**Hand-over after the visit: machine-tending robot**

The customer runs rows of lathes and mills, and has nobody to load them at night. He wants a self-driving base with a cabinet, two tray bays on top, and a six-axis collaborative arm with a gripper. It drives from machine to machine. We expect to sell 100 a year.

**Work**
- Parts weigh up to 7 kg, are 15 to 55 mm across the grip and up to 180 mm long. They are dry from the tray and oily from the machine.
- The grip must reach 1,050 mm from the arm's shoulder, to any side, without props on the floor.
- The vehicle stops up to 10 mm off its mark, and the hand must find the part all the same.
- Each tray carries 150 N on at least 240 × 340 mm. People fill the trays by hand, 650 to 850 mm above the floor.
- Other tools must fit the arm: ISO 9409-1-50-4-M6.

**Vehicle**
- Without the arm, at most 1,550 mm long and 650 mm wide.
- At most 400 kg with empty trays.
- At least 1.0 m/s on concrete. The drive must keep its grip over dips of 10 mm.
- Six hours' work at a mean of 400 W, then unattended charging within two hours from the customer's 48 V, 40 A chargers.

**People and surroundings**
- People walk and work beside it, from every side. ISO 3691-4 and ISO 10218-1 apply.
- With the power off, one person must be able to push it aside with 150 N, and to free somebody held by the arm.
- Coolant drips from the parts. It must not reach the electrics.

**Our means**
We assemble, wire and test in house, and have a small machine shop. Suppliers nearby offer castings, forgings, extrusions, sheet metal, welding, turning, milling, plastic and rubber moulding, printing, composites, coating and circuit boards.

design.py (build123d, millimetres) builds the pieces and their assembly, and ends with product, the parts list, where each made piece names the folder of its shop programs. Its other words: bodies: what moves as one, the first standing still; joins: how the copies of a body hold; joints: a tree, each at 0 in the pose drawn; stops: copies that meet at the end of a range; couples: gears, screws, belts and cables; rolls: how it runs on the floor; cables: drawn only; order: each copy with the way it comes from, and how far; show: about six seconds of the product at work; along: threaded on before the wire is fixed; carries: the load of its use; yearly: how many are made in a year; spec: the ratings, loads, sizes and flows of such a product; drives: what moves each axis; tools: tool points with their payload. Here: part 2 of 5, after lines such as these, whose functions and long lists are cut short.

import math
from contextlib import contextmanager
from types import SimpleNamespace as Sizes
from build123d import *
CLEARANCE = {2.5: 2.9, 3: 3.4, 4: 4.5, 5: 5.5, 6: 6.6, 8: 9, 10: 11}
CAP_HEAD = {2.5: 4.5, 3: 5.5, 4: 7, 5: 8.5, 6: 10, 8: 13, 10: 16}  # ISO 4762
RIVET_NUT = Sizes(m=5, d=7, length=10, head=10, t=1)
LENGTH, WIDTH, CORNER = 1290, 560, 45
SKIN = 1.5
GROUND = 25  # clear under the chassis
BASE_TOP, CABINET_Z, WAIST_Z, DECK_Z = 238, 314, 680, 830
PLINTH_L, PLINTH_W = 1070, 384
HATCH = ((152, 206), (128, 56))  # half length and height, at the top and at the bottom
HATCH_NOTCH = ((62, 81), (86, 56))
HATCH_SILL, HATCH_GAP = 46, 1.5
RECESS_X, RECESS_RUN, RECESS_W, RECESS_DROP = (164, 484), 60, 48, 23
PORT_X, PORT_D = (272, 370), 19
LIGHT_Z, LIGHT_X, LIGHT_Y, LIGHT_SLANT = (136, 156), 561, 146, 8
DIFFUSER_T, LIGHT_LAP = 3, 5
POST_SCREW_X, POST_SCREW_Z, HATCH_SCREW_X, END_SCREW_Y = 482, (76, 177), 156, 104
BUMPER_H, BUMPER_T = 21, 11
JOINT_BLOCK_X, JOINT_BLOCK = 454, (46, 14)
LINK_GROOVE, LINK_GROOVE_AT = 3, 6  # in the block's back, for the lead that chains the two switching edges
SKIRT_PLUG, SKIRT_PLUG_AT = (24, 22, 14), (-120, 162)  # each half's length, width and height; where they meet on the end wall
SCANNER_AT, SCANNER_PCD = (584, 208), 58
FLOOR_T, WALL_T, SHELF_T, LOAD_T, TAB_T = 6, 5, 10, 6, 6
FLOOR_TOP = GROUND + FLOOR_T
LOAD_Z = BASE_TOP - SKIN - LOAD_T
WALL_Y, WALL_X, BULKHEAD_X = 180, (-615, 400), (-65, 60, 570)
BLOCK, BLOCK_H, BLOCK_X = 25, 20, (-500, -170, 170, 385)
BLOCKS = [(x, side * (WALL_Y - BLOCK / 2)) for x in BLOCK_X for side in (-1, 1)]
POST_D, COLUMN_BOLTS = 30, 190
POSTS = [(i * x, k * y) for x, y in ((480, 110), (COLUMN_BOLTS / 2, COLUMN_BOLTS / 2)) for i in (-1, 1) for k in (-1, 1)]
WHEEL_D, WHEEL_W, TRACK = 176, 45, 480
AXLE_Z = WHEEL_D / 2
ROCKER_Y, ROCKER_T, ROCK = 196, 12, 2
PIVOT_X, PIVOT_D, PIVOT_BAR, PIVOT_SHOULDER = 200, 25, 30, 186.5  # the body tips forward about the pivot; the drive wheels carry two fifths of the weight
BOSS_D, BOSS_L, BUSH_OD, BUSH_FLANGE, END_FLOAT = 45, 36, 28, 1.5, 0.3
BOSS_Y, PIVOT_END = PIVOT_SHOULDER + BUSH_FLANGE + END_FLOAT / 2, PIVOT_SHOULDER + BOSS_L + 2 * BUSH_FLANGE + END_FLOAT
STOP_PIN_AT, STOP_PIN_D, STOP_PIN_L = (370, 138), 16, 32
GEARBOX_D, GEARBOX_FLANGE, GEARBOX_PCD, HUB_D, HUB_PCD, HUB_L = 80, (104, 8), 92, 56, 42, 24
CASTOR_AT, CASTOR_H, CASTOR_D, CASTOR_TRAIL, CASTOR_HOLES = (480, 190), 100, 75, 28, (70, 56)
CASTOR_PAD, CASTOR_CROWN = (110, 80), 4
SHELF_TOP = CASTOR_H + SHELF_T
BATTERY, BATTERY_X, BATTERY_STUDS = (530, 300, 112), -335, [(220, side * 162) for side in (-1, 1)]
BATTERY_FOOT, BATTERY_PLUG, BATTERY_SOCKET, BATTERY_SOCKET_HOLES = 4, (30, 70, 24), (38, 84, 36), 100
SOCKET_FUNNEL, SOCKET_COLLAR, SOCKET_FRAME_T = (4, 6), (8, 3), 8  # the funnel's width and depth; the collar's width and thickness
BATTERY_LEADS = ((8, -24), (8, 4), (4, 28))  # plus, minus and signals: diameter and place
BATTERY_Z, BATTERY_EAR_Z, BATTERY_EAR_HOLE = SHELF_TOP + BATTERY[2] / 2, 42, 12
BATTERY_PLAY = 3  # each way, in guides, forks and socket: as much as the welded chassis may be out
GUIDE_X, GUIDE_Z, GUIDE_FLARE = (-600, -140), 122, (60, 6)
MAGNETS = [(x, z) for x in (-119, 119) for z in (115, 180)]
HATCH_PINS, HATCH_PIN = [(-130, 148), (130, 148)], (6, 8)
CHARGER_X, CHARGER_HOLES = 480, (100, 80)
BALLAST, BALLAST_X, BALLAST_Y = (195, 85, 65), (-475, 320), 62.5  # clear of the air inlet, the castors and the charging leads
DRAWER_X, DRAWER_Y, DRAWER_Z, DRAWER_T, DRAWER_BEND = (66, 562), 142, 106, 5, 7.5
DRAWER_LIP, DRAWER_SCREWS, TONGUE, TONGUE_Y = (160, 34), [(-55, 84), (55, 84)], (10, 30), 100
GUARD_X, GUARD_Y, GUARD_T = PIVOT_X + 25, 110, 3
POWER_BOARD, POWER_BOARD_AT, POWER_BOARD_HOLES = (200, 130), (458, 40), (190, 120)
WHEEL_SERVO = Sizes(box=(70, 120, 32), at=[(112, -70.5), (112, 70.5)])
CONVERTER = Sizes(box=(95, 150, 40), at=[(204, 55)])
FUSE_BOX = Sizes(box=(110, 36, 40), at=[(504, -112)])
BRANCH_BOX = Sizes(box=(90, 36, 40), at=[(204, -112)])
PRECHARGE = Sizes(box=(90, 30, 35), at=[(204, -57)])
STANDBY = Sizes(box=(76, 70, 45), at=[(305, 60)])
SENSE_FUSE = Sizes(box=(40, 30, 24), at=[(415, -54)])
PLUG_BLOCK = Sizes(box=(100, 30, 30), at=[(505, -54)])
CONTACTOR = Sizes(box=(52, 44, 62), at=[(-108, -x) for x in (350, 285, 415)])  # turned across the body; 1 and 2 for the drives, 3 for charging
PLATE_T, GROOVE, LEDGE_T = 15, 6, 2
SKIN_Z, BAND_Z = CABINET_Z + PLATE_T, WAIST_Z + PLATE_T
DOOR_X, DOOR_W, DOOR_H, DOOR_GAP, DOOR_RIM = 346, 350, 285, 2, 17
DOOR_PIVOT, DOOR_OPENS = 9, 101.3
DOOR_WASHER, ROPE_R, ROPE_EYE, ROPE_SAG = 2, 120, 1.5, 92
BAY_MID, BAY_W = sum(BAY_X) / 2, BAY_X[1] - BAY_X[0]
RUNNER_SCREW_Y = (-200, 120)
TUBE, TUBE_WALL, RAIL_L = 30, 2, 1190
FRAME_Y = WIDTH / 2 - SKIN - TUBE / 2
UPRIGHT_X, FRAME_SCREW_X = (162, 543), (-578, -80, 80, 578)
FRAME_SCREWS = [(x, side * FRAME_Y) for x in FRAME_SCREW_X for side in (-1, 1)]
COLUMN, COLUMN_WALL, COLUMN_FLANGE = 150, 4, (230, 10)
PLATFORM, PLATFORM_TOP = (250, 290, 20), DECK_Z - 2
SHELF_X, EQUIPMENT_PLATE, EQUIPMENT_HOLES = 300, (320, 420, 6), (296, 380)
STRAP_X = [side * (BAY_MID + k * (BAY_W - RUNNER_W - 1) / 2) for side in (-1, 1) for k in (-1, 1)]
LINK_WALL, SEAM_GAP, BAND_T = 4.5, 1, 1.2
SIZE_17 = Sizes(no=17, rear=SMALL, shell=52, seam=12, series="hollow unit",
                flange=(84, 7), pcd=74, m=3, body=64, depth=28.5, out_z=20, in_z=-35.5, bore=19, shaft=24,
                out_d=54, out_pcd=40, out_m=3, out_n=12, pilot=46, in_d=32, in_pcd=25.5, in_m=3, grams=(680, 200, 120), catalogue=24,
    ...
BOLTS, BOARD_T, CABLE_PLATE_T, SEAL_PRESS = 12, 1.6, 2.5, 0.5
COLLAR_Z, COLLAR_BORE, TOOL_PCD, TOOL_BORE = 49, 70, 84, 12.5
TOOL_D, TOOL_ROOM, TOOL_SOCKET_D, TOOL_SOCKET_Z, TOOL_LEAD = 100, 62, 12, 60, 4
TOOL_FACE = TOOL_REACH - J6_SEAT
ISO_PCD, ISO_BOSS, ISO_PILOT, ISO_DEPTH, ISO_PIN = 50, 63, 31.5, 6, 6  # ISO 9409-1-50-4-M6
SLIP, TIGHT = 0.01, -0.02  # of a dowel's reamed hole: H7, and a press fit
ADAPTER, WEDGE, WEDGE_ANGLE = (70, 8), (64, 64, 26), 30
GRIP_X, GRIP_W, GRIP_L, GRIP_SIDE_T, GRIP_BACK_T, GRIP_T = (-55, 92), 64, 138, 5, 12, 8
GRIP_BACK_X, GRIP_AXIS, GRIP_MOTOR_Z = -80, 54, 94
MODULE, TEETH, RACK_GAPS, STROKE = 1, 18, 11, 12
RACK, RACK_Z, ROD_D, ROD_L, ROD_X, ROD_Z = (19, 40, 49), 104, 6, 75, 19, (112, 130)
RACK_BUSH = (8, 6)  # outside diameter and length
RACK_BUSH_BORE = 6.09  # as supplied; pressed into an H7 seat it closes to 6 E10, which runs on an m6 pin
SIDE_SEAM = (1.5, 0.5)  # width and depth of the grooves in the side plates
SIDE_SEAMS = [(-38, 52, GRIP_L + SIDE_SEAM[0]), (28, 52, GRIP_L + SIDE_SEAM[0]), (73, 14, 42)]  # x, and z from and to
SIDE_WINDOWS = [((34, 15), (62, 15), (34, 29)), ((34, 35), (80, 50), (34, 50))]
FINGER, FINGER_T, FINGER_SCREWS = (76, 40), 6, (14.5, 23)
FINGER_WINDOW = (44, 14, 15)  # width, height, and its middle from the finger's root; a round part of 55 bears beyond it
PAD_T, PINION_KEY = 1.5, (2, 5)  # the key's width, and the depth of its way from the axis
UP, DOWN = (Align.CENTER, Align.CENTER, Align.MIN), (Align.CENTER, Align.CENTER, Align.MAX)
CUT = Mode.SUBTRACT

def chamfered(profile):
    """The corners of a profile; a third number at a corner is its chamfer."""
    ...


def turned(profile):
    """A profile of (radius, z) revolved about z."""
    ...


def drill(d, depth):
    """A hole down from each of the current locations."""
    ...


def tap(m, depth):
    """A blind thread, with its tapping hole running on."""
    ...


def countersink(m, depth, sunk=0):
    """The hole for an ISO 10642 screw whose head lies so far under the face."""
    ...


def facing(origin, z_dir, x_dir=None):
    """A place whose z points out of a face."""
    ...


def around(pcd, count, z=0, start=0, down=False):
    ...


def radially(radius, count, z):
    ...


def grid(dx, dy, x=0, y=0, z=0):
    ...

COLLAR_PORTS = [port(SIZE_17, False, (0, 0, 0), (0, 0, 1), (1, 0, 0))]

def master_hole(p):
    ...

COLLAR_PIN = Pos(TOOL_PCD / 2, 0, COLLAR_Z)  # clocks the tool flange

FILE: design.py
def wrist_collar_profile():
    j, face = SIZE_17, SIZE_17.seam + SEAM_GAP / 2
    return [(j.disc / 2, face, 0.5), (j.shell - BAND_T, face), (j.shell - BAND_T, j.band_z[1]), (j.shell, j.band_z[1]), (j.shell, COLLAR_Z, 1),
            (COLLAR_BORE / 2, COLLAR_Z, 0.5), (COLLAR_BORE / 2, j.disc_z), (j.disc / 2, j.disc_z)]


def make_wrist_collar():
    j = SIZE_17
    with BuildPart() as collar:
        add(turned(wrist_collar_profile()))
        with Locations(radially(j.shell - BAND_T, j.radial[2], j.radial_z)):
            countersink(j.radial[0], 8, 0.4)
        with Locations(around(TOOL_PCD, 4, COLLAR_Z, 45)):
            tap(4, 9)
        with Locations(COLLAR_PIN):
            drill(4 + TIGHT, 7)
        master_hole(COLLAR_PORTS[0])
    return collar.part


def tool_flange_profile():
    spigot, shoulder, rim = COLLAR_BORE / 2 - 0.02, TOOL_FACE - ISO_DEPTH, TOOL_D / 2
    return [(TOOL_ROOM / 2, COLLAR_Z - 3), (spigot, COLLAR_Z - 3, 0.5), (spigot, COLLAR_Z), (rim, COLLAR_Z, 0.5), (rim, shoulder, 2), (ISO_BOSS / 2, shoulder),
            (ISO_BOSS / 2, TOOL_FACE, 0.5), (ISO_PILOT / 2, TOOL_FACE, 0.5), (ISO_PILOT / 2, shoulder), (TOOL_BORE / 2, shoulder), (TOOL_BORE / 2, shoulder - 8),
            (TOOL_ROOM / 2, shoulder - 8)]


TOOL_SOCKET_AT = facing((0, -TOOL_D / 2, TOOL_SOCKET_Z), (0, -1, 0), (0, 0, 1))  # in the flange's rim, where a hand reaches it
TOOL_PLUG = (16, 20, 32)  # diameter, height of its outlet over the socket's seat, and reach of its outlet


def make_tool_flange():
    """The face is ISO 9409-1-50-4-M6."""
    with BuildPart() as flange:
        add(turned(tool_flange_profile()))
        with Locations(around(TOOL_PCD, 4, TOOL_FACE - ISO_DEPTH, 45)):
            drill(CLEARANCE[4], TOOL_FACE)
            drill(8, 8)
        with Locations(around(ISO_PCD, 4, TOOL_FACE, 45)):
            tap(6, 9.5)
        with Locations((ISO_PCD / 2, 0, TOOL_FACE)):
            drill(ISO_PIN + SLIP, 8)
        with Locations(COLLAR_PIN * Rot(180, 0, 0)):
            drill(4 + SLIP, 7)
        with Locations(TOOL_SOCKET_AT):
            drill(TOOL_SOCKET_D, (TOOL_D - TOOL_ROOM) / 2 + 2)
    return flange.part


def make_tool_socket():
    with BuildPart() as socket_body:
        add(turned([(3, -10), (TOOL_SOCKET_D / 2, -10), (TOOL_SOCKET_D / 2, 11, 0.5), (4, 11), (4, 3), (3, 3)]))
        add(make_hexagon_nut(TOOL_SOCKET_D - 1, 15, 3))
    return socket_body.part


def make_tool_plug():
    """Angled, with a knurled ring; z as for its socket, and the lead leaves along x."""
    d, high, reach = TOOL_PLUG
    with BuildPart() as plug:
        add(turned([(TOOL_SOCKET_D / 2, 4), (d / 2, 4, 0.5), (d / 2, 14, 0.5), (d / 2 - 1, 14), (d / 2 - 1, high + 6, 2), (0, high + 6), (0, 11), (TOOL_SOCKET_D / 2, 11)]))
        with Locations(facing((0, 0, high), (1, 0, 0))):
            Cone(5.5, 4.5, reach, align=UP)
    return plug.part


def make_blanking_plug():
    return turned([(0, -7), (TOOL_BORE / 2 + 0.1, -7, 0.6), (TOOL_BORE / 2 + 0.1, 0), (8, 0), (8, 1.5), (0, 1.5)])


def make_grommet(hole, bore, grip, flange):
    """Pushed into its hole from above."""
    return turned([(bore / 2, -grip), (hole / 2 + 0.1, -grip, 0.5), (hole / 2 + 0.1, 0), (flange / 2, 0), (flange / 2, 2, 1), (bore / 2, 2)])


# ======================================================================================================================
# Gripper
# ======================================================================================================================

WEDGE_TOP = Pos(0, 0, ADAPTER[1] + WEDGE[2]) * Rot(WEDGE_ANGLE, 0, 0)  # the gripper's place on the tool flange
WEDGE_SCREWS, WEDGE_PINS = grid(50, 16), [Pos(0, side * 14) for side in (-1, 1)]
PITCH_R = MODULE * TEETH / 2
GRIP_END_X = (GRIP_X[0] + GRIP_T / 2, GRIP_X[1] - GRIP_T / 2)
BACK_SCREWS, END_SCREW_Z, BRIDGE_SCREWS = [(x, GRIP_BACK_T / 2) for x in (-36, 41, 57, 73)], (32, 62, 129), [(x, GRIP_MOTOR_Z + GRIP_T / 2) for x in (-30, 20)]
SIDE_SCREWS = BACK_SCREWS + [(x, z) for x in GRIP_END_X for z in END_SCREW_Z] + BRIDGE_SCREWS
RODS = [(GRIP_AXIS + side * ROD_X, z) for side in (-1, 1) for z in ROD_Z]
END_PLATE_HOLES = (50, 100)  # for the camera or the distance sensor
GRIP_CONTROL = (38, 40, 60)  # it stands between the wedge's screws


def tool_adapter_profile():
    d, thick = ADAPTER
    return [(TOOL_BORE / 2, -4), (ISO_PILOT / 2 - 0.02, -4, 0.5), (ISO_PILOT / 2 - 0.02, 0), (d / 2, 0, 1), (d / 2, thick, 1), (TOOL_BORE / 2, thick)]


def make_tool_adapter():
    with BuildPart() as adapter:
        add(turned(tool_adapter_profile()))
        with Locations(around(ISO_PCD, 4, ADAPTER[1], 45)):
            drill(CLEARANCE[6], ADAPTER[1])
        with Locations(around(ISO_PCD, 2, ADAPTER[1])):  # both dowels place the wedge, and the longer one also clocks the adapter
            drill(ISO_PIN + TIGHT, ADAPTER[1])
    return adapter.part


def make_wedge():
    length, width, high = WEDGE
    rise = width / 2 * math.tan(math.radians(WEDGE_ANGLE))
    with BuildPart() as wedge:
        with BuildSketch(Plane.YZ) as side:
            Polygon((-width / 2, 0), (width / 2, 0), (width / 2, high + rise), (-width / 2, high - rise), align=None)
            fillet(side.vertices(), 2)
        extrude(amount=length / 2, both=True)
        with Locations(around(ISO_PCD, 4, 2 * high, 45)):
            drill(CLEARANCE[6], 2 * high)
            drill(11, 2 * high - 6)
        with Locations(around(ISO_PCD, 2, down=True)):
            drill(ISO_PIN + SLIP, 6.5)
        with Locations(Pos(0, 0, -ADAPTER[1]) * WEDGE_TOP):
            with Locations(WEDGE_SCREWS):
                tap(5, 10)
            with Locations(WEDGE_PINS):
                drill(4 + TIGHT, 7)
    return wedge.part


def edge_threads(points):
    """The threads for the side plates' screws, in both long edges."""
    with Locations([facing((x, side * GRIP_W / 2, z), (0, side, 0)) for x, z in points for side in (-1, 1)]):
        tap(4, 9)


def make_gripper_back():
    with BuildPart() as plate:
        with BuildSketch():
            with Locations(((GRIP_BACK_X + GRIP_X[1]) / 2, 0)):
                RectangleRounded(GRIP_X[1] - GRIP_BACK_X, GRIP_W, 3)
            with Locations((GRIP_AXIS + 6, 0), (GRIP_BACK_X + 13, 0)):
                SlotOverall(34, 14, rotation=90, mode=CUT)
            with Locations(WEDGE_PINS):
                Circle((4 + SLIP) / 2, mode=CUT)
        extrude(amount=GRIP_BACK_T)
        with Locations([Pos(0, 0, GRIP_BACK_T) * at for at in WEDGE_SCREWS]):
            drill(CLEARANCE[5], GRIP_BACK_T)
            drill(10, 5.5)
        with Locations([(0, y, GRIP_BACK_T) for y in (-25, 25)]):
            drill(3, GRIP_BACK_T)
        edge_threads(BACK_SCREWS)
    return plate.part


def rod_seat(side):
    """The rods are pressed into the right side, and the left one slips over them."""
    return round(ROD_D + 0.03 * side, 2)


def make_gripper_side(side):
    """The countersinks are on the outer face, so the two sides are mirror images."""
    with BuildSketch() as windows:
        for corners in SIDE_WINDOWS:
            Polygon(*corners, align=None)
        fillet(windows.vertices(), 1)
    with BuildPart() as plate:
        with BuildSketch(Plane.XZ.offset(-GRIP_W / 2)):
            with Locations((sum(GRIP_X) / 2, GRIP_L / 2)):
                RectangleRounded(GRIP_X[1] - GRIP_X[0], GRIP_L, 3)
            with Locations((GRIP_AXIS, 76), (-12, 76)):
                SlotOverall(44, 6, rotation=90, mode=CUT)
            with Locations((-4, 32)):
                RectangleRounded(64, 24, 3, mode=CUT)
            add(windows.sketch, mode=CUT)
            with Locations(RODS):
                Circle(rod_seat(side) / 2, mode=CUT)
        extrude(amount=-GRIP_SIDE_T)
        with Locations([facing((x, GRIP_W / 2 + GRIP_SIDE_T, z), (0, 1, 0)) for x, z in SIDE_SCREWS]):
            countersink(4, GRIP_SIDE_T)
        with BuildSketch(Plane.XZ.offset(-GRIP_W / 2 - GRIP_SIDE_T)):
            for x, start, end in SIDE_SEAMS:
                with Locations((x, (start + end) / 2)):
                    SlotCenterToCenter(end - start, SIDE_SEAM[0], rotation=90)
        extrude(amount=SIDE_SEAM[1], mode=CUT)
        if side < 0:
            mirror(about=Plane.XZ, mode=Mode.REPLACE)
    return plate.part


def make_gripper_end():
    with BuildPart() as plate:
        with Locations((0, 0, GRIP_BACK_T)):
            Box(GRIP_T, GRIP_W, GRIP_L - GRIP_BACK_T, align=UP)
        with BuildSketch(Plane.YZ):  # window
            with Locations((0, 72)):
                RectangleRounded(26, 84, 6)
        extrude(amount=GRIP_T, both=True, mode=CUT)
        with Locations([facing((GRIP_T / 2, y, z + 20), (1, 0, 0)) for y in (-20, 20) for z in END_PLATE_HOLES]):
            drill(3, GRIP_T)
        edge_threads([(0, z) for z in END_SCREW_Z])
    return plate.part


def make_gripper_bridge():
    """Carries the gear motor."""
    with BuildPart() as plate:
        with Locations((sum(GRIP_X) / 2, 0, GRIP_MOTOR_Z)):
            Box(GRIP_X[1] - GRIP_X[0] - 2 * GRIP_T, GRIP_W, GRIP_T, align=UP)
        with BuildSketch(Plane.XY.offset(GRIP_MOTOR_Z)):  # window
            with Locations((-2, 0)):
                RectangleRounded(64, 34, 6)
        extrude(amount=GRIP_T, mode=CUT)
        with Locations((GRIP_AXIS, 0, GRIP_MOTOR_Z + GRIP_T)):
            drill(22, GRIP_T)
            with Locations(around(29, 4, start=45)):
                countersink(3, GRIP_T)
        edge_threads(BRIDGE_SCREWS)
    return plate.part


def make_grip_motor():
    with BuildPart() as motor:
        add(turned([(0, -78), (17, -78, 1), (17, -36), (18, -36), (18, 0), (10.98, 0), (10.98, 2), (4.1, 2), (4.1, -8), (0, -8)]))
        with Locations(around(29, 4, start=45)):
            drill(3, 7)
    return motor.part


def make_grip_motor_shaft():
    with BuildPart() as shaft:
        add(turned([(0, -7.9), (3.99, -7.9), (3.99, 30, 0.5), (0, 30)]))
        with Locations((0, 4.5, 20)):
            Box(8, 2, 10, align=UP, mode=CUT)
        with Locations((PINION_KEY[1] - 1.1, 0, 12)):  # key, DIN 6885
            Box(2, PINION_KEY[0] - 0.02, 16, align=UP)
    return shaft.part


PINION_FACE, PINION_HUB = 12, (15, 8)


def pinion_blank_profile():
    tip, (hub, high) = PITCH_R + MODULE, PINION_HUB
    return [(4, 0, 0.3), (tip, 0), (tip, PINION_FACE), (hub / 2, PINION_FACE), (hub / 2, PINION_FACE + high, 0.3), (4, PINION_FACE + high, 0.3)]


def make_pinion():
    base, root, tip = PITCH_R * math.cos(math.radians(20)), PITCH_R - 1.25 * MODULE, PITCH_R + MODULE
    involute = lambda r: math.tan(math.acos(min(base / r, 1))) - math.acos(min(base / r, 1))
    half = lambda r: (math.pi * MODULE / 2 - 0.08) / (2 * PITCH_R) + involute(PITCH_R) - involute(r)
    flank = lambda side: [(r * math.cos(half(r)), side * r * math.sin(half(r))) for r in (base + (tip - base) * k / 4 for k in range(5))]
    with BuildPart() as pinion:
        with BuildSketch(mode=Mode.PRIVATE) as tooth:
            with BuildLine():
                left, right = Spline(flank(1)), Spline(flank(-1))
                Line(left @ 1, right @ 1)
                Polyline(left @ 0, (left @ 0) * ((root - 0.3) / base), (right @ 0) * ((root - 0.3) / base), right @ 0)
            make_face()
        with BuildSketch():
            Circle(root)
            with PolarLocations(0, TEETH):
                add(tooth.sketch)
        extrude(amount=PINION_FACE)
        Cylinder(PINION_HUB[0] / 2, PINION_FACE + PINION_HUB[1], align=UP)
        add(turned(pinion_blank_profile()), mode=Mode.INTERSECT)
        Box(PINION_KEY[1], PINION_KEY[0], PINION_FACE + PINION_HUB[1], align=(Align.MIN, Align.CENTER, Align.MIN), mode=CUT)
        with Locations(facing((0, PINION_HUB[0] / 2, PINION_FACE + PINION_HUB[1] / 2), (0, 1, 0))):
            drill(3, PINION_HUB[0] / 2)
    return pinion.part


FINGER_SCREW_Z, GRIP_Z = RACK_Z + RACK[2] - 7, RACK_Z + RACK[2] + 1 + FINGER[1] / 2


def make_rack():
    """Slides on two rods, with a bush at each end of each bore; x = 0 is the pinion's axis."""
    (high, length, width), tip = RACK, PITCH_R - MODULE
    gap = lambda x: math.pi * MODULE / 4 + 0.02 + (PITCH_R - x) * math.tan(math.radians(20))
    with BuildPart() as rack:
        with BuildSketch(Plane.XY.offset(RACK_Z)):
            with Locations((tip + high / 2, 0)):
                Rectangle(high, length)
            with GridLocations(0, math.pi * MODULE, 1, RACK_GAPS):
                Polygon(*[(x, side * gap(x)) for x, side in ((tip, -1), (tip + 2.25 * MODULE, -1), (tip + 2.25 * MODULE, 1), (tip, 1))], align=None, mode=CUT)
        extrude(amount=width)
        with Locations([facing((ROD_X, length / 2, z), (0, 1, 0)) for z in ROD_Z]):
            drill(RACK_BUSH[0], length)
        with Locations([facing((x, length / 2, FINGER_SCREW_Z), (0, 1, 0)) for x in FINGER_SCREWS]):
            tap(3, 7)
    return rack.part


def make_rack_bush():
    outside, length = RACK_BUSH
    return turned([(RACK_BUSH_BORE / 2, -length), (outside / 2 + 0.025, -length, 0.4), (outside / 2 + 0.025, 0), (RACK_BUSH_BORE / 2, 0)])


def make_finger():
    (span, reach), root = FINGER, RACK_Z + RACK[2] + 1
    with BuildPart() as finger:
        with BuildSketch(Plane.XZ.offset(-RACK[1] / 2)) as outline:
            with Locations((0, root + reach / 2)):
                Rectangle(span, reach)
            with Locations((sum(FINGER_SCREWS) / 2, FINGER_SCREW_Z + 2)):
                Rectangle(20, 16)
            fillet(outline.vertices(), 2)
            with Locations((0, root + FINGER_WINDOW[2])):
                RectangleRounded(*FINGER_WINDOW[:2], 3, mode=CUT)
            with Locations([(x, FINGER_SCREW_Z) for x in FINGER_SCREWS]):
                Circle(CLEARANCE[3] / 2, mode=CUT)
        extrude(amount=-FINGER_T)
    return finger.part


def make_finger_pad():
    """Soft rubber on the gripping face."""
    span, reach = FINGER
    with BuildPart() as pad:
        with BuildSketch():
            RectangleRounded(span - 2, reach - 2, 2)
            with Locations((0, FINGER_WINDOW[2] - reach / 2)):
                RectangleRounded(*FINGER_WINDOW[:2], 3, mode=CUT)
        extrude(amount=PAD_T)
    return pad.part


def make_grip_control():
    with BuildPart() as unit:
        Box(GRIP_CONTROL[0], 58, 2, align=UP)
        Box(*GRIP_CONTROL, align=UP)
        with Locations((0, -25, 2), (0, 25, 2)):
            drill(CLEARANCE[3], 2)
    return unit.part


def make_wrist_camera():
    """Camera, lens and ring light on one foot; x points away from the gripper.
    The light stands level with the pads: parts up to 200 long are gripped across, and longer ones by an end or in longer fingers."""
    with BuildPart() as camera:
        with Locations((1.5, 0, 88)):
            Box(3, 50, 100)
        with Locations((18, 0, 62)):
            Box(32, 30, 48)
        with Locations((26, 0, 0)):
            add(turned([(0, 86), (15, 86), (15, 96), (20, 96, 1), (20, 112), (16, 112), (16, 124), (21, 124, 1), (21, 146), (33, 146, 2), (33, 176, 3), (20, 176), (15, 160), (0, 160)]))
        with Locations([facing((3, y, z + 20), (1, 0, 0)) for y in (-20, 20) for z in END_PLATE_HOLES]):
            drill(CLEARANCE[3], 3)
    return camera.part


def make_distance_sensor():
    with BuildPart() as sensor:
        with Locations((1, 0, 120)):
            Box(2, 50, 14)
        with Locations((15, 0, 115)):
            Box(30, 22, 44)
        with Locations([facing((2, y, 120), (1, 0, 0)) for y in (-20, 20)]):
            drill(CLEARANCE[3], 2)
        with Locations((10, 0, 137), (22, 0, 137)):
            drill(8, 1)
    return sensor.part


# ======================================================================================================================
# Chassis and running gear
# ======================================================================================================================

INNER_X, INNER_Y = LENGTH / 2 - SKIN, WIDTH / 2 - SKIN  # the skins' inner faces
CASTORS = [(i * CASTOR_AT[0], k * CASTOR_AT[1]) for i in (-1, 1) for k in (-1, 1)]
SCANNERS = [Rot(0, 0, turn) * Pos(*SCANNER_AT) for turn in (0, 180)]
ACROSS = Rot(0, 0, 90)
TRAY_UNITS = {"Wheel servo": WHEEL_SERVO, "Converter": CONVERTER, "Fuse box": FUSE_BOX, "Branch fuse box": BRANCH_BOX, "Precharge unit": PRECHARGE,
              "Standby battery": STANDBY, "Sense fuse": SENSE_FUSE, "Plug block": PLUG_BLOCK}
BOARD_POSTS = grid(*POWER_BOARD_HOLES, *POWER_BOARD_AT) + grid(0, POWER_BOARD_HOLES[1], *POWER_BOARD_AT)[:2]
BATTERY_PLUG_IN = BATTERY_X + BATTERY[0] / 2 + BATTERY_PLUG[0] - BULKHEAD_X[0] - WALL_T
BATTERY_EARS = [facing((-BATTERY[0] / 2, side * (WALL_Y - BLOCK / 2), BATTERY_EAR_Z), (-1, 0, 0), (0, 1, 0)) for side in (-1, 1)]
STOP_PIN_PLAY = math.dist(STOP_PIN_AT, (PIVOT_X, AXLE_Z)) * math.radians(ROCK)


def unit_holes(unit, at=(0, 0)):
    """The screw holes in the foot of a boxed unit."""
    length, width, _ = unit.box
    return [(at[0] + x, at[1] + side * (width / 2 + 5)) for x in ((0,) if length < 80 else (10 - length / 2, length / 2 - 10)) for side in (-1, 1)]


def all_unit_holes(*units):
    return [hole for unit in units for at in unit.at for hole in unit_holes(unit, at)]


def make_unit(unit):
    """A boxed drive, converter or controller: a foot, a ribbed case and a row of sockets."""
    length, width, high = unit.box
    with BuildPart() as case:
        Box(length, width + 20, 3, align=UP)
        Box(length, width, high - 4, align=UP)
        fillet(case.edges().filter_by(Axis.Z), 2)
        with Locations((0, 8 - width / 2, high - 4)):
            Box(length - 12, 10, 4, align=UP)
        with Locations((0, 9, high - 4)), GridLocations(10, 0, int(length // 10) - 1, 1):
            Box(2, width - 24, 4, align=UP)
        with Locations([(x, y, 3) for x, y in unit_holes(unit)]):
            drill(CLEARANCE[4], 3)
    return case.part


def make_chassis_floor():
    with BuildPart() as floor:
        with BuildSketch():
            RectangleRounded(2 * INNER_X - 1, 2 * INNER_Y - 1, CORNER - SKIN - 0.5)
            with Locations((0, WIDTH / 2), (0, -WIDTH / 2)):
                RectangleRounded(WHEEL_D + 24, WIDTH - 2 * (WALL_Y + WALL_T + 5), 10, mode=CUT)
            with Locations(CASTORS):
                Circle(CASTOR_TRAIL + CASTOR_D / 2 + 8, mode=CUT)
            with Locations((-235, 0)):  # air inlet
                RectangleRounded(260, 260, 20, mode=CUT)
            with Locations((CHARGER_X, 0)):
                RectangleRounded(81, 61, 3, mode=CUT)
                with GridLocations(*CHARGER_HOLES, 2, 2):
                    Circle(4 / 2, mode=CUT)
        extrude(amount=FLOOR_T)
    return floor.part


def make_ballast():
    """Keeps the base on its wheels when J2 is stopped by its brake alone."""
    with BuildPart() as block:
        Box(*BALLAST, align=UP)
    return block.part


def make_chassis_wall():
    with BuildPart() as wall:
        with BuildSketch():
            with Locations((WALL_X[0], FLOOR_TOP)):
                Rectangle(WALL_X[1] - WALL_X[0], LOAD_Z - FLOOR_TOP, align=Align.MIN)
            with Locations((-CASTOR_AT[0], 0)):
                RectangleRounded(150, 2 * SHELF_TOP, 10, mode=CUT)
            with Locations((0, AXLE_Z)):
                Circle(GEARBOX_D / 2 + 10, mode=CUT)
            with Locations((PIVOT_X, AXLE_Z)):
                Circle(PIVOT_BAR / 2 + 0.1, mode=CUT)
            with Locations(STOP_PIN_AT):
                Circle(STOP_PIN_D / 2 + STOP_PIN_PLAY, mode=CUT)
            with Locations((-310, 165), (250, 175)):
                RectangleRounded(170, 60, 15, mode=CUT)
        extrude(amount=WALL_T)
    return wall.part


def make_bulkhead():
    """The rear one takes the battery's socket, and the middle one the tongues of the electrics tray."""
    with BuildPart() as plate:
        with BuildSketch():
            with Locations((0, (FLOOR_TOP + LOAD_Z) / 2)):
                Rectangle(2 * WALL_Y, LOAD_Z - FLOOR_TOP)
            with Locations((0, 165)):
                RectangleRounded(240, 80, 15, mode=CUT)
            with Locations([(0, BATTERY_Z + side * BATTERY_SOCKET_HOLES / 2) for side in (-1, 1)]):
                Circle(5 / 2, mode=CUT)
            with Locations([(side * TONGUE_Y, DRAWER_Z) for side in (-1, 1)]):
                Rectangle(TONGUE[1] + 1, DRAWER_T + 0.5, align=(Align.CENTER, Align.MIN), mode=CUT)
        extrude(amount=WALL_T)
    return plate.part


def make_front_bulkhead():
    with BuildPart() as plate:
        with BuildSketch():
            with Locations((0, (FLOOR_TOP + LOAD_Z) / 2)):
                Rectangle(2 * WALL_Y, LOAD_Z - FLOOR_TOP)
            with Locations((0, DRAWER_Z - DRAWER_BEND - 0.5)):
                RectangleRounded(2 * DRAWER_Y + 6, LOAD_Z, 5, align=(Align.CENTER, Align.MIN), mode=CUT)
            with Locations(DRAWER_SCREWS):
                Circle(6 / 2, mode=CUT)
        extrude(amount=WALL_T)
    return plate.part


def make_castor_guard():
    with BuildPart() as guard:
        with BuildSketch():
            Polygon(*chamfered([(GUARD_X, FLOOR_TOP), (BULKHEAD_X[2], FLOOR_TOP), (BULKHEAD_X[2], DRAWER_Z, 8), (GUARD_X, DRAWER_Z)]), align=None)
        extrude(amount=GUARD_T)
    return guard.part


def make_electrics_tray():
    """Its two tongues find the middle bulkhead, and its lip is screwed to the front one."""
    (rear, front), (lip, drop), face = DRAWER_X, DRAWER_LIP, BULKHEAD_X[2] + WALL_T
    with BuildPart() as tray:
        with BuildSketch(Plane.XZ):
            with Locations((face + DRAWER_T, DRAWER_T)):
                RectangleRounded(4 * drop, 4 * drop, DRAWER_BEND + DRAWER_T, align=Align.MAX)
            with Locations((face, 0)):
                RectangleRounded(4 * drop, 4 * drop, DRAWER_BEND, align=Align.MAX, mode=CUT)
            with Locations((front, -drop)):
                Rectangle(2 * drop, 2 * drop, align=Align.MIN, mode=Mode.INTERSECT)
        extrude(amount=lip / 2, both=True)
        with BuildSketch():
            with Locations((rear, 0)):
                RectangleRounded(front - rear, 2 * DRAWER_Y, 5, align=(Align.MIN, Align.CENTER))
            with Locations([(rear, side * TONGUE_Y) for side in (-1, 1)]):
                Polygon(*chamfered([(0, -TONGUE[1] / 2), (0, TONGUE[1] / 2), (-TONGUE[0], TONGUE[1] / 2, 4), (-TONGUE[0], -TONGUE[1] / 2, 4)]), align=None)
            with Locations(all_unit_holes(*TRAY_UNITS.values()) + [ACROSS * Pos(*hole) for hole in all_unit_holes(CONTACTOR)]):
                Circle(4 / 2, mode=CUT)
            with Locations(BOARD_POSTS):
                Circle(3 / 2, mode=CUT)
        extrude(amount=DRAWER_T)
        with Locations([facing((face + DRAWER_T, y, z - DRAWER_Z), (1, 0, 0)) for y, z in DRAWER_SCREWS]):
            drill(CLEARANCE[6], DRAWER_T)
    return tray.part

def make_battery_shelf():
    """Two ears pass through the walls, and carry the rear castors."""
    with BuildPart() as shelf:
        with BuildSketch():
            with Locations(((WALL_X[0] + BULKHEAD_X[0]) / 2, 0)):
                Rectangle(BULKHEAD_X[0] - WALL_X[0], 2 * WALL_Y)
            with Locations((-245, 0)):
                RectangleRounded(270, 240, 20, mode=CUT)
            with Locations(CASTORS[:2]):
                RectangleRounded(*CASTOR_PAD, 5)
                with GridLocations(*CASTOR_HOLES, 2, 2):
                    Circle(8 / 2, mode=CUT)
            with Locations((BATTERY_X, 0)), Locations(BATTERY_STUDS):
                Circle(5 / 2, mode=CUT)
        extrude(amount=SHELF_T)
    return shelf.part


def make_battery_guide():
    """y = 0 lies on the chassis wall; the edge along the battery is flared at the rear."""
    (rear, front), (run, flare), width = GUIDE_X, GUIDE_FLARE, WALL_Y - BATTERY[1] / 2 - BATTERY_PLAY
    with BuildPart() as guide:
        with BuildSketch():
            Polygon((rear, 0), (front, 0), (front, width), (rear + run, width), (rear, width - flare), align=None)
        extrude(amount=WALL_T / 2, both=True)
    return guide.part


def make_chassis_block():
    with BuildPart() as block:
        Box(BLOCK, BLOCK, BLOCK_H, align=DOWN)
        drill(8, BLOCK_H)
    return block.part


def skirt_holder(heights, block_screw=False):
    with BuildPart() as post:
        with BuildSketch():
            reach = POST_SCREW_X - JOINT_BLOCK_X
            with Locations((0, FLOOR_TOP)):  # the foot that is welded on; a post's reaches behind the joint block, whichever way round it stands
                Rectangle(2 * reach + 12, 12, align=(Align.CENTER, Align.MIN))
            if block_screw:
                with Locations([(side * reach, GROUND + BUMPER_H / 2) for side in (-1, 1)]):
                    Circle(3 / 2, mode=CUT)
            with Locations((0, FLOOR_TOP)):
                Rectangle(24, heights[-1] + 12 - FLOOR_TOP, align=(Align.CENTER, Align.MIN))
            with Locations([(0, z) for z in heights]):
                Circle(6 / 2, mode=CUT)
        extrude(amount=TAB_T)
    return post.part


def make_skirt_post():
    return skirt_holder(POST_SCREW_Z, block_screw=True)


def make_skirt_tab():
    return skirt_holder(POST_SCREW_Z[:1])


def make_hatch_frame():
    with BuildPart() as frame:
        with BuildSketch():
            with Locations((0, FLOOR_TOP)):
                Rectangle(2 * HATCH_SCREW_X + 24, HATCH[0][1] - 4 - FLOOR_TOP, align=(Align.CENTER, Align.MIN))
            RectangleRounded(WHEEL_D + 32, 2 * WHEEL_D + 16, 15, mode=CUT)
            with Locations(MAGNETS):
                Circle(15.2 / 2, mode=CUT)
            with Locations(HATCH_PINS):
                Circle(HATCH_PIN[0] / 2 + 0.3, mode=CUT)
            with Locations([(side * HATCH_SCREW_X, POST_SCREW_Z[0]) for side in (-1, 1)]):
                Circle(6 / 2, mode=CUT)
        extrude(amount=TAB_T)
    return frame.part


def make_magnet():
    return turned([(0, 0), (7.5, 0, 0.2), (7.5, 5, 0.2), (0, 5)])


def make_hatch_pin():
    d, length = HATCH_PIN
    return turned([(0, 0), (d / 2, 0), (d / 2, length, 1.2), (0, length)])


def pivot_journal():
    """Each rocker lies between the shaft's own shoulder and its end, so that welding doesn't set the end float."""
    return [(PIVOT_BAR / 2, PIVOT_SHOULDER), (PIVOT_D / 2 - 0.015, PIVOT_SHOULDER), (PIVOT_D / 2 - 0.015, PIVOT_END, 0.8)]


def make_pivot_shaft():
    with BuildPart() as shaft:
        add(turned([(0, 0), (PIVOT_BAR / 2, 0), *pivot_journal(), (0, PIVOT_END)]))
        with Locations((0, 0, PIVOT_END)):
            tap(8, 18)
        mirror(about=Plane.XY)
    return shaft.part


def make_rocker():
    nose, pad = CASTOR_AT[0] + 55, CASTOR_H + SHELF_T
    with BuildPart() as rocker:
        with BuildSketch() as outline:
            Polygon((0, AXLE_Z - 50), (PIVOT_X + 10, AXLE_Z - 36), (STOP_PIN_AT[0] + 20, pad), (nose, pad), (nose, pad + 30), (STOP_PIN_AT[0], pad + 56),
                    (PIVOT_X, AXLE_Z + 48), (0, AXLE_Z + 50), align=None)
            with Locations((0, AXLE_Z)):
                Circle(GEARBOX_FLANGE[0] / 2 + 3)
                Circle(GEARBOX_D / 2 + 0.15, mode=CUT)
                with PolarLocations(GEARBOX_PCD / 2, 6):
                    Circle(5 / 2, mode=CUT)
            with Locations((PIVOT_X, AXLE_Z)):
                Circle(BOSS_D / 2 + 0.15, mode=CUT)
            with Locations(STOP_PIN_AT):
                Circle(STOP_PIN_D / 2 + 0.15, mode=CUT)
        extrude(amount=ROCKER_T)
    return rocker.part


def make_castor_pad():
    with BuildPart() as pad:
        with BuildSketch():
            RectangleRounded(*CASTOR_PAD, 5)
            with GridLocations(*CASTOR_HOLES, 2, 2):
                Circle(8 / 2, mode=CUT)
        extrude(amount=SHELF_T)
    return pad.part


def rocker_boss_profile(bore=BUSH_OD):
    """It is bored to size after welding."""
    lead_in = 0.6 + (BUSH_OD - bore) / 2
    return [(bore / 2, 0, lead_in), (BOSS_D / 2, 0, 1), (BOSS_D / 2, BOSS_L, 1), (bore / 2, BOSS_L, lead_in)]


def make_rocker_boss():
    return turned(rocker_boss_profile())


def make_stop_pin():
    with BuildPart() as pin:
        Cylinder(STOP_PIN_D / 2, STOP_PIN_L, align=UP)
    return pin.part


def make_pivot_bush():
    return turned([(PIVOT_D / 2 + 0.04, -15), (BUSH_OD / 2 + 0.025, -15, 0.6), (BUSH_OD / 2 + 0.025, 0), (17.5, 0), (17.5, BUSH_FLANGE), (PIVOT_D / 2 + 0.04, BUSH_FLANGE)])


def make_pivot_washer():
    with BuildPart() as washer:
        with BuildSketch():
            Circle(BOSS_D / 2 - 4)
            Circle(CLEARANCE[8] / 2, mode=CUT)
        extrude(amount=WALL_T)
    return washer.part


def make_wheel_drive():
    """Servo motor with brake and encoder on a planetary gearbox; the flange seats on z = 0."""
    (flange, thick), r = GEARBOX_FLANGE, GEARBOX_D / 2
    with BuildPart() as drive:
        add(turned([(0, -183), (r - 4, -183, 2), (r - 4, -150), (r - 1, -150), (r - 1, -68), (r, -68, 1), (r, 0), (flange / 2, 0), (flange / 2, thick),
                    (r - 3, thick), (r - 3, thick + 10, 1), (HUB_D / 2 + 0.1, thick + 10), (HUB_D / 2 + 0.1, -10), (0, -10)]))
        with Locations(around(GEARBOX_PCD, 6, thick)):
            drill(CLEARANCE[5], thick)
    return drive.part


def make_wheel_drive_output():
    with BuildPart() as output:
        add(turned([(0, -9.9), (HUB_D / 2, -9.9), (HUB_D / 2, HUB_L, 0.5), (12, HUB_L), (12, HUB_L + 5, 0.5), (0, HUB_L + 5)]))
        with Locations(around(HUB_PCD, 6, HUB_L)):
            drill(6, 13)
    return output.part


def make_wheel():
    """Polyurethane on a dished aluminium hub; z as for its drive."""
    middle = TRACK / 2 - ROCKER_Y - ROCKER_T
    near, far = middle - WHEEL_W / 2, middle + WHEEL_W / 2
    with BuildPart() as wheel:
        add(turned([(12.03, HUB_L), (64, HUB_L), (68, near), (WHEEL_D / 2, near, 3), (WHEEL_D / 2, far, 3), (68, far), (64, HUB_L + 10), (12.03, HUB_L + 10)]))
        with Locations(around(HUB_PCD, 6, HUB_L + 10)):
            drill(CLEARANCE[6], 10)
    return wheel.part


CASTOR_AXLE = (-CASTOR_TRAIL, 0, CASTOR_D / 2 - CASTOR_H)


def make_castor_plate():
    with BuildPart() as plate:
        with BuildSketch():
            RectangleRounded(CASTOR_HOLES[0] + 20, CASTOR_HOLES[1] + 18, 7)
            with GridLocations(*CASTOR_HOLES, 2, 2):
                Circle(CLEARANCE[8] / 2, mode=CUT)
        extrude(amount=-5)
        add(turned([(0, -22), (10, -22), (10, -19.1), (6, -19.1), (6, -14.9), (28, -14.9, 2), (28, -5), (0, -5)]))  # ball race and king pin
    return plate.part


def make_castor_fork():
    with BuildPart() as fork:
        with BuildSketch(Plane.XZ):
            Polygon((28, -15), (-28, -15), (CASTOR_AXLE[0] - 12, CASTOR_AXLE[2]), (CASTOR_AXLE[0] - 6, CASTOR_AXLE[2] - 12), (CASTOR_AXLE[0] + 10, CASTOR_AXLE[2] - 10), (28, -22), align=None)
        extrude(amount=20.5, both=True)
        with Locations((0, 0, -19)):
            Box(2 * CASTOR_D, 34, CASTOR_H, align=DOWN, mode=CUT)
        drill(12.2, 20)
        with Locations(CASTOR_AXLE):
            Cylinder(6, 41, rotation=(90, 0, 0))
    return fork.part


def make_castor_wheel():
    """Its tread is crowned, so that it swivels on a small patch."""
    with BuildPart() as wheel:
        with BuildSketch(Plane.XY.move(Pos(CASTOR_AXLE))):
            with BuildLine():
                tread = ThreePointArc((CASTOR_D / 2 - CASTOR_CROWN, -16), (CASTOR_D / 2, 0), (CASTOR_D / 2 - CASTOR_CROWN, 16))
                Polyline(tread @ 1, (29, 16), (27, 12), (12, 12), (12, 16.8), (6.05, 16.8), (6.05, -16.8), (12, -16.8), (12, -12), (27, -12), (29, -16), tread @ 0)
            make_face()
        revolve(axis=Axis(CASTOR_AXLE, (0, 1, 0)))
    return wheel.part


def make_battery():
    """It slides in from the rear between two guides. Its forked feet go under two studs, which centre it, and its plug into the floating socket.
    Its two ears are its only end stop, and are screwed from behind through wide holes."""
    (length, width, high), slot, run_on = BATTERY, CLEARANCE[6] / 2, BATTERY_PLAY + 1
    with BuildPart() as pack:
        Box(*BATTERY, align=UP)
        fillet(pack.edges().filter_by(Axis.X).group_by(Axis.Z)[-1], 6)
        with BuildSketch(), Locations(BATTERY_STUDS):
            Rectangle(30, 26)
            SlotCenterToCenter(2 * run_on, 2 * slot, mode=CUT)
            Polygon((run_on, -slot), (15, -slot - 2 * BATTERY_PLAY), (15, slot + 2 * BATTERY_PLAY), (run_on, slot), align=None, mode=CUT)
        extrude(amount=BATTERY_FOOT)
        with Locations((-length / 2, 0, BATTERY_EAR_Z)):
            Box(BATTERY_FOOT, 2 * (WALL_Y - BATTERY_PLAY), BLOCK, align=(Align.MIN, Align.CENTER, Align.CENTER))
        with Locations(BATTERY_EARS):
            drill(BATTERY_EAR_HOLE, BATTERY_FOOT)
        with Locations(((length + BATTERY_PLUG[0]) / 2, 0, high / 2)):
            Box(*BATTERY_PLUG)
        chamfer(pack.faces().sort_by(Axis.X)[-1].edges(), 2)
        with Locations((-length / 2 - 9, 0, high / 2)):  # handle
            Box(18, 140, 12)
            Box(18, 116, 12, mode=CUT)
        with Locations((-length / 2 - 21, 0, high / 2)):
            Box(6, 140, 12)
    return pack.part


def socket_collar(grow=0):
    """The collar by which the battery's socket floats in its frame."""
    (_, width, high), (rim, thick) = BATTERY_SOCKET, SOCKET_COLLAR
    with Locations((0, 0, SOCKET_FRAME_T / 2)):
        Box(width + 2 * (rim + grow), high + 2 * (rim + grow), thick, mode=CUT if grow else Mode.ADD)


def make_battery_socket():
    """The floating half of a drawer connector; z points away from the battery. Its funnel finds the plug, which never reaches the pocket's floor."""
    (deep, width, high), (flare, funnel), pocket = BATTERY_SOCKET, SOCKET_FUNNEL, (BATTERY_PLUG[1] + 1, BATTERY_PLUG[2] + 1)
    with BuildPart() as half:
        Box(width, high, deep, align=UP)
        socket_collar()
        Box(*pocket, BATTERY_PLUG_IN + BATTERY_PLAY + 1, align=UP, mode=CUT)
        for z, wider in ((0, 2 * flare), (funnel, 0)):
            with BuildSketch(Plane.XY.offset(z)):
                Rectangle(pocket[0] + wider, pocket[1] + wider)
        loft(mode=CUT)
        for d, y in BATTERY_LEADS:  # the crimped contacts go in from behind
            with Locations((y, 0, deep)):
                drill(d + 0.5, deep)
    return half.part


def make_battery_socket_frame():
    (_, width, high), rim = BATTERY_SOCKET, SOCKET_COLLAR[0] + BATTERY_PLAY + 4
    with BuildPart() as frame:
        Box(width, BATTERY_SOCKET_HOLES + 14, 3, align=UP)
        Box(width + 2 * rim, high + 2 * rim, SOCKET_FRAME_T, align=UP)
        Box(width + 2 * BATTERY_PLAY, high + 2 * BATTERY_PLAY, SOCKET_FRAME_T, align=UP, mode=CUT)
        socket_collar(BATTERY_PLAY)
        with Locations([(0, side * BATTERY_SOCKET_HOLES / 2, 3) for side in (-1, 1)]):
            drill(CLEARANCE[5], 3)
    return frame.part


def make_charging_contacts():
    """Two copper-alloy plates on an insulator, which looks down through the floor."""
    with BuildPart() as block:
        Box(CHARGER_HOLES[0] + 14, CHARGER_HOLES[1] + 14, 3, align=UP)
        Box(60, 40, 18, align=UP)
        Box(78, 58, FLOOR_T, align=DOWN)
        with Locations((0, -16, -FLOOR_T), (0, 16, -FLOOR_T)):
            Box(70, 20, 2, align=DOWN)
        with Locations(grid(*CHARGER_HOLES, z=3)):
            drill(CLEARANCE[4], 3)
    return block.part


def make_power_board():
    with BuildPart() as board:
        with BuildSketch():
            Rectangle(*POWER_BOARD)
            with GridLocations(POWER_BOARD_HOLES[0] / 2, POWER_BOARD_HOLES[1], 3, 2):
                Circle(1.6, mode=CUT)
        extrude(amount=BOARD_T)
    return board.part


def scanner_holes(m):
    with Locations(SCANNERS):
        Circle(8, mode=CUT)
        with PolarLocations(SCANNER_PCD / 2, 3):
            Circle(m / 2, mode=CUT)


def make_load_plate():
    with BuildPart() as plate:
        with BuildSketch():
            RectangleRounded(-2 * WALL_X[0], 2 * (WALL_Y + WALL_T + 10), 10)
            with Locations(SCANNERS):
                RectangleRounded(SCANNER_PCD + 22, SCANNER_PCD + 22, 15)
            with Locations((285, 0), (-285, 0)):
                RectangleRounded(310, 270, 20, mode=CUT)
            with Locations(BLOCKS):
                Circle(CLEARANCE[8] / 2, mode=CUT)
            scanner_holes(4)
        extrude(amount=LOAD_T)
    return plate.part


POST_H = CABINET_Z - LOAD_Z - LOAD_T


def make_post():
    with BuildPart() as post:
        Cylinder(POST_D / 2, POST_H, align=DOWN)
        tap(10, 22)
    return post.part


# ======================================================================================================================
# Base covers
# ======================================================================================================================

RECESS_MID, RECESS_HALF = sum(RECESS_X) / 2, (RECESS_X[1] - RECESS_X[0]) / 2
RECESSES = [Rot(0, 0, turn) * Pos(side * RECESS_MID, -WIDTH / 2, BASE_TOP) for turn in (0, 180) for side in (1, -1)]
RECESS_SLOPE = math.degrees(math.atan2(RECESS_DROP, RECESS_W))
RECESS_T = 3
PORT_PANEL = Pos(0, RECESS_W / 2, -RECESS_DROP / 2) * Rot(RECESS_SLOPE, 0, 0)
PORTS = [Pos(side * (PORT_X[1] - PORT_X[0]) / 2, 0) for side in (1, -1)]
BUMPER_LEAD = facing((JOINT_BLOCK_X + 75, -WIDTH / 2, GROUND + BUMPER_H / 2), (0, -1, 0))
SKIRT_PLUG_PLACE = facing((INNER_X, *SKIRT_PLUG_AT), (-1, 0, 0), (0, 0, 1))
CORNER_AT = (LENGTH / 2 - CORNER, WIDTH / 2 - CORNER)


def trapezoid(top, bottom):
    """Corners of a shape that is even about x = 0, from the half length and height of its two edges."""
    return [(-bottom[0], bottom[1]), bottom, top, (-top[0], top[1])]


def rounded_wall(length, width, z0, z1):
    """Sheet that runs round a rectangle with the body's corners."""
    with BuildPart() as wall:
        with BuildSketch(Plane.XY.offset(z0)):
            RectangleRounded(length, width, CORNER)
            RectangleRounded(length - 2 * SKIN, width - 2 * SKIN, CORNER - SKIN, mode=CUT)
        extrude(amount=z1 - z0)
    return wall.part


def light_window(grow=0, longer=0):
    """The room of a corner light, about the corner's centre; its ends lean."""
    with BuildPart() as window:
        for z, short in ((LIGHT_Z[0] - grow, LIGHT_SLANT), (LIGHT_Z[1] + grow, 0)):
            with BuildSketch(Plane.XY.offset(z)):
                with Locations((CORNER + 5, CORNER + 5)):
                    Rectangle(LENGTH / 2 + 5 - LIGHT_X - short + longer, WIDTH / 2 + 5 - LIGHT_Y - short + longer, align=Align.MAX)
        loft()
    return window.part


def corner_strip(outer, inner, z0, z1, reach):
    """A strip round the corner's centre, which reaches so far past the light's ends."""
    with BuildPart() as strip:
        with BuildSketch(Plane.XY.offset(z0)):
            with Locations((-LENGTH / 2, -LENGTH / 2)):
                RectangleRounded(LENGTH + 2 * outer, LENGTH + 2 * outer, outer)
                RectangleRounded(LENGTH + 2 * inner, LENGTH + 2 * inner, inner, mode=CUT)
            with Locations((LIGHT_X - CORNER_AT[0] - reach, LIGHT_Y - CORNER_AT[1] - reach)):
                Rectangle(WIDTH, WIDTH, align=Align.MIN, mode=Mode.INTERSECT)
        extrude(amount=z1 - z0)
    return strip.part


def make_skirt():
    """One half of the base's wall; the other is the same, turned round."""
    (top, bottom), inset = HATCH, (HATCH[0][0] - HATCH[1][0]) / (HATCH[0][1] - HATCH[1][1])
    with BuildPart() as skirt:
        add(rounded_wall(LENGTH, WIDTH, GROUND, BASE_TOP))
        split(bisect_by=Plane.YZ.offset(0.1))
        with BuildSketch(Plane.XZ):
            Polygon(*trapezoid((top[0] + HATCH_GAP, top[1] + HATCH_GAP), (bottom[0] + HATCH_GAP - inset * (bottom[1] - HATCH_SILL), HATCH_SILL)), align=None)
            with Locations((RECESS_MID, BASE_TOP)):
                Polygon(*trapezoid((RECESS_HALF, 0), (RECESS_HALF - RECESS_RUN, -RECESS_DROP)), align=None)
            with Locations([(POST_SCREW_X, z) for z in POST_SCREW_Z] + [(HATCH_SCREW_X, POST_SCREW_Z[0])]):
                Circle(CLEARANCE[6] / 2)
        extrude(amount=WIDTH, both=True, mode=CUT)
        window = light_window().moved(Pos(*CORNER_AT))
        add([window, window.mirror(Plane.XZ)], mode=CUT)
        with Locations([facing((LENGTH / 2, side * END_SCREW_Y, POST_SCREW_Z[0]), (1, 0, 0)) for side in (-1, 1)]):
            drill(CLEARANCE[6], SKIN)
        with Locations(facing((JOINT_BLOCK_X, -WIDTH / 2, GROUND + BUMPER_H / 2), (0, -1, 0))):
            drill(CLEARANCE[3], SKIN)
        with Locations(BUMPER_LEAD):
            drill(6, SKIN)
    return skirt.part


def make_light_lens(side):
    with BuildPart() as lens:
        add(corner_strip(CORNER, CORNER - SKIN, *LIGHT_Z, 0))
        add(light_window(-0.25, -SKIN - 0.2), mode=Mode.INTERSECT)
        if side < 0:
            mirror(about=Plane.XZ, mode=Mode.REPLACE)
    return lens.part


def make_light_diffuser():
    """Lies behind the lens, and laps the window all round."""
    half = (LIGHT_Z[1] - LIGHT_Z[0]) / 2 + LIGHT_LAP
    return corner_strip(CORNER - SKIN, CORNER - SKIN - DIFFUSER_T, -half, half, LIGHT_LAP)


def make_light_strip():
    return corner_strip(CORNER - SKIN - DIFFUSER_T, CORNER - SKIN - DIFFUSER_T - 2, -5, 5, 0)


def make_wheel_hatch():
    with BuildPart() as hatch:
        with BuildSketch() as outline:
            Polygon(*trapezoid(*HATCH), align=None)
            Polygon(*trapezoid(*HATCH_NOTCH), align=None, mode=CUT)
            fillet(outline.vertices(), 2)
        extrude(amount=SKIN)
    return hatch.part


def make_top_cover():
    with BuildPart() as cover:
        with BuildSketch():
            RectangleRounded(2 * INNER_X - 0.4, 2 * INNER_Y - 0.4, CORNER - SKIN - 0.2)
            RectangleRounded(PLINTH_L - 50, 280, 20, mode=CUT)
            with Locations([at * Pos(0, 0, -BASE_TOP) for at in RECESSES]):
                Polygon(*trapezoid((RECESS_HALF - RECESS_RUN, RECESS_W), (RECESS_HALF, 0)), align=None, mode=CUT)
            with Locations(BLOCKS):
                Circle(CLEARANCE[8] / 2, mode=CUT)
            scanner_holes(CLEARANCE[4])
        extrude(amount=SKIN)
    return cover.part


def make_plinth():
    with BuildPart() as plinth:
        add(rounded_wall(PLINTH_L, PLINTH_W, 0, CABINET_Z - BASE_TOP - 0.5))
        split(bisect_by=Plane.YZ.offset(0.1))
    return plinth.part


def recess_form():
    """All that lies under the top cover and a recess's three faces, with z out of its sloping panel."""
    with BuildPart() as form:
        with Locations((0, 0, -SKIN)):
            Box(LENGTH, WIDTH, BASE_TOP, align=DOWN)
        for x, size in ((-RECESS_HALF - RECESS_RUN, 0.001), (RECESS_RUN - RECESS_HALF, 2), (RECESS_HALF - RECESS_RUN, 2), (RECESS_HALF + RECESS_RUN, 0.001)):
            with BuildSketch(Plane.YZ.offset(x)):
                with Locations((-RECESS_W, 0)):
                    Polygon((0, 0), (0, -RECESS_DROP * size), (RECESS_W * size, 0), align=None)
        loft(ruled=True, mode=CUT)
    return form.part.moved(PORT_PANEL.inverse())


def make_port_recess():
    """A sloping panel with tapered ends; its flange lies under the top cover."""
    face, flat = SKIN + 0.2, RECESS_HALF - RECESS_RUN
    rim = [(flat, face, (face / RECESS_W - 1) * RECESS_DROP), (flat + RECESS_RUN * (1 - SKIN / RECESS_DROP - face / RECESS_W), face, -SKIN),
           (RECESS_HALF + 4, face, -SKIN), (RECESS_HALF + 4, RECESS_W + 10, -SKIN)]
    rim = [tuple((PORT_PANEL.inverse() * Pos(corner)).position)[:2] for corner in rim]
    with BuildPart() as recess:
        with BuildSketch():
            Polygon(*rim, *[(-x, y) for x, y in rim[::-1]], align=None)
            with Locations(PORTS):
                Circle(PORT_D / 2 + 0.15, mode=CUT)
        extrude(amount=RECESS_W, both=True)
        add(recess_form(), mode=Mode.INTERSECT)
        add(recess_form().moved(Pos(0, 0, -RECESS_T)), mode=CUT)
    return recess.part


def make_port_button(bezel, high):
    return turned([(0, -30), (7, -30), (7, -20), (PORT_D / 2, -20), (PORT_D / 2, 0), (bezel / 2, 0), (bezel / 2, high, 0.8), (8, high), (8, high - 0.6), (0, high - 0.6)])


def make_hexagon_nut(thread, across, high):
    with BuildPart() as nut:
        with BuildSketch():
            RegularPolygon(across / 2, 6, major_radius=False)
            Circle(thread / 2, mode=CUT)
        extrude(amount=high)
    return nut.part


def make_bumper(long):
    """The two rubber switching edges of a skirt: the long one runs from the joint block round the end, the short one from the block to the middle.
    They are chained behind the block, and the short one ends in the only resistor, so that a break anywhere is seen."""
    gap = JOINT_BLOCK[0] / 2 + 0.5
    with BuildPart() as bumper:
        with BuildSketch():
            RectangleRounded(LENGTH + 2 * BUMPER_T, WIDTH + 2 * BUMPER_T, CORNER + BUMPER_T)
        extrude(amount=BUMPER_H)
        fillet(bumper.edges().filter_by(Axis.Z, reverse=True), 8)
        split(bisect_by=Plane.YZ.offset(0.1))
        with BuildSketch():
            RectangleRounded(LENGTH, WIDTH, CORNER)
        extrude(amount=BUMPER_H, mode=CUT)
        with Locations((JOINT_BLOCK_X + (gap if long else -gap), 0)):
            Box(LENGTH, WIDTH, 3 * BUMPER_H, align=(Align.MAX, Align.MAX, Align.CENTER), mode=CUT if long else Mode.INTERSECT)
    return bumper.part


def make_joint_block():
    length, thick = JOINT_BLOCK
    with BuildPart() as block:
        with BuildSketch():
            RectangleRounded(length, BUMPER_H, 2)
        extrude(amount=thick)
        with Locations((0, 0, thick)):
            drill(CLEARANCE[3], thick)
            drill(8, 3.5)
        with Locations((0, LINK_GROOVE_AT)):
            Box(length, LINK_GROOVE, LINK_GROOVE, align=UP, mode=CUT)
    return block.part


def make_skirt_plug(fixed):
    """One half of the connector in a skirt's lead; z = 0 lies on the wall, and the halves meet at x = 0"""
    length, width, high = SKIRT_PLUG
    with BuildPart() as half:
        with Locations((-length / 2 if fixed else length / 2, 0, high / 2)):
            Box(length, width, high if fixed else high - 2)
        with Locations((-5, 0, high / 2)):
            Box(10, width - 4 + 0.2 * fixed, high - 5 + 0.2 * fixed, mode=CUT if fixed else Mode.ADD)
    return half.part


def make_scanner():
    with BuildPart() as scanner:
        add(turned([(0, 0), (35, 0), (35, 6, 1), (24, 6), (24, 16), (22.5, 18), (20, 52), (23, 54), (23, 68, 3), (0, 68)]))
        with Locations(around(SCANNER_PCD, 3, 6)):
            drill(CLEARANCE[4], 6)
    return scanner.part


# ======================================================================================================================
# Cabinet
# ======================================================================================================================

PIVOT_AT = (DOOR_X + DOOR_W / 2 - DOOR_PIVOT, DOOR_PIVOT - WIDTH / 2)
ROPE_AT = (PIVOT_AT[0] - ROPE_R, -FRAME_Y + 7.5)
EQUIPMENT_SCREWS = [at for side in (-1, 1) for at in grid(*EQUIPMENT_HOLES, x=side * SHELF_X)]
PAN_POSTS = [(x, y) for x in STRAP_X for y in RUNNER_SCREW_Y]
UPRIGHT_L, CROSS_RAIL_L = WAIST_Z - SKIN_Z - 2 * TUBE, 2 * FRAME_Y - TUBE
COLUMN_L = PLATFORM_TOP - PLATFORM[2] - SKIN_Z - 2 * COLUMN_FLANGE[1]


def make_cabinet_floor():
    with BuildPart() as plate:
        with BuildSketch():
            RectangleRounded(LENGTH, WIDTH, CORNER)
            with Locations((SHELF_X, 0), (-SHELF_X, 0)):  # windows and holes
                RectangleRounded(272, 340, 20, mode=CUT)
            for d, places in ((CLEARANCE[10], POSTS), (6, FRAME_SCREWS), (5, EQUIPMENT_SCREWS)):
                with Locations(places):
                    Circle(d / 2, mode=CUT)
        extrude(amount=PLATE_T)
    return plate.part


def make_waist_plate():
    """Its edge is the groove under the top band. The groove's floor is a ledge that roofs the skins all round, on a bead of sealant, and sheds
    what leaves the drip trays."""
    with BuildPart() as plate:
        with BuildSketch():
            RectangleRounded(LENGTH, WIDTH, CORNER)
            with Locations((0, 40)):  # windows and holes
                RectangleRounded(COLUMN_FLANGE[0] + 30, 380, 20, mode=CUT)
            with Locations((BAY_MID, 0), (-BAY_MID, 0)):
                RectangleRounded(310, 460, 20, mode=CUT)
            for d, places in ((6, FRAME_SCREWS), (5, PAN_POSTS)):
                with Locations(places):
                    Circle(d / 2, mode=CUT)
        extrude(amount=PLATE_T)
        with BuildSketch(Plane.XY.offset(LEDGE_T)):
            Rectangle(LENGTH, WIDTH)
            RectangleRounded(LENGTH - 2 * GROOVE, WIDTH - 2 * GROOVE, CORNER - GROOVE, mode=CUT)
        extrude(amount=PLATE_T, mode=CUT)
    return plate.part


def square_tube(size, wall, length):
    with BuildPart() as tube:
        with BuildSketch():
            RectangleRounded(size, size, 1.5 * wall)
            RectangleRounded(size - 2 * wall, size - 2 * wall, 0.5 * wall, mode=CUT)
        extrude(amount=length / 2, both=True)
    return tube.part


def make_long_rail():
    """z runs along it. Its screws clamp the -y wall alone, and go in through the +y wall, which also has the doors' pivots and ropes."""
    with BuildPart() as rail:
        add(square_tube(TUBE, TUBE_WALL, RAIL_L))
        with Locations([facing((0, TUBE / 2, x), (0, 1, 0)) for x in FRAME_SCREW_X]):
            drill(CAP_HEAD[6] + 1, TUBE_WALL)
        with Locations([facing((0, -TUBE / 2, x), (0, -1, 0)) for x in FRAME_SCREW_X]):
            drill(CLEARANCE[6], TUBE_WALL)
        with Locations([facing((y + FRAME_Y, TUBE / 2, side * x), (0, 1, 0)) for x, y in (PIVOT_AT, ROPE_AT) for side in (-1, 1)]):
            drill(RIVET_NUT.d, TUBE_WALL)
    return rail.part


def make_upright():
    return square_tube(TUBE, TUBE_WALL, UPRIGHT_L)
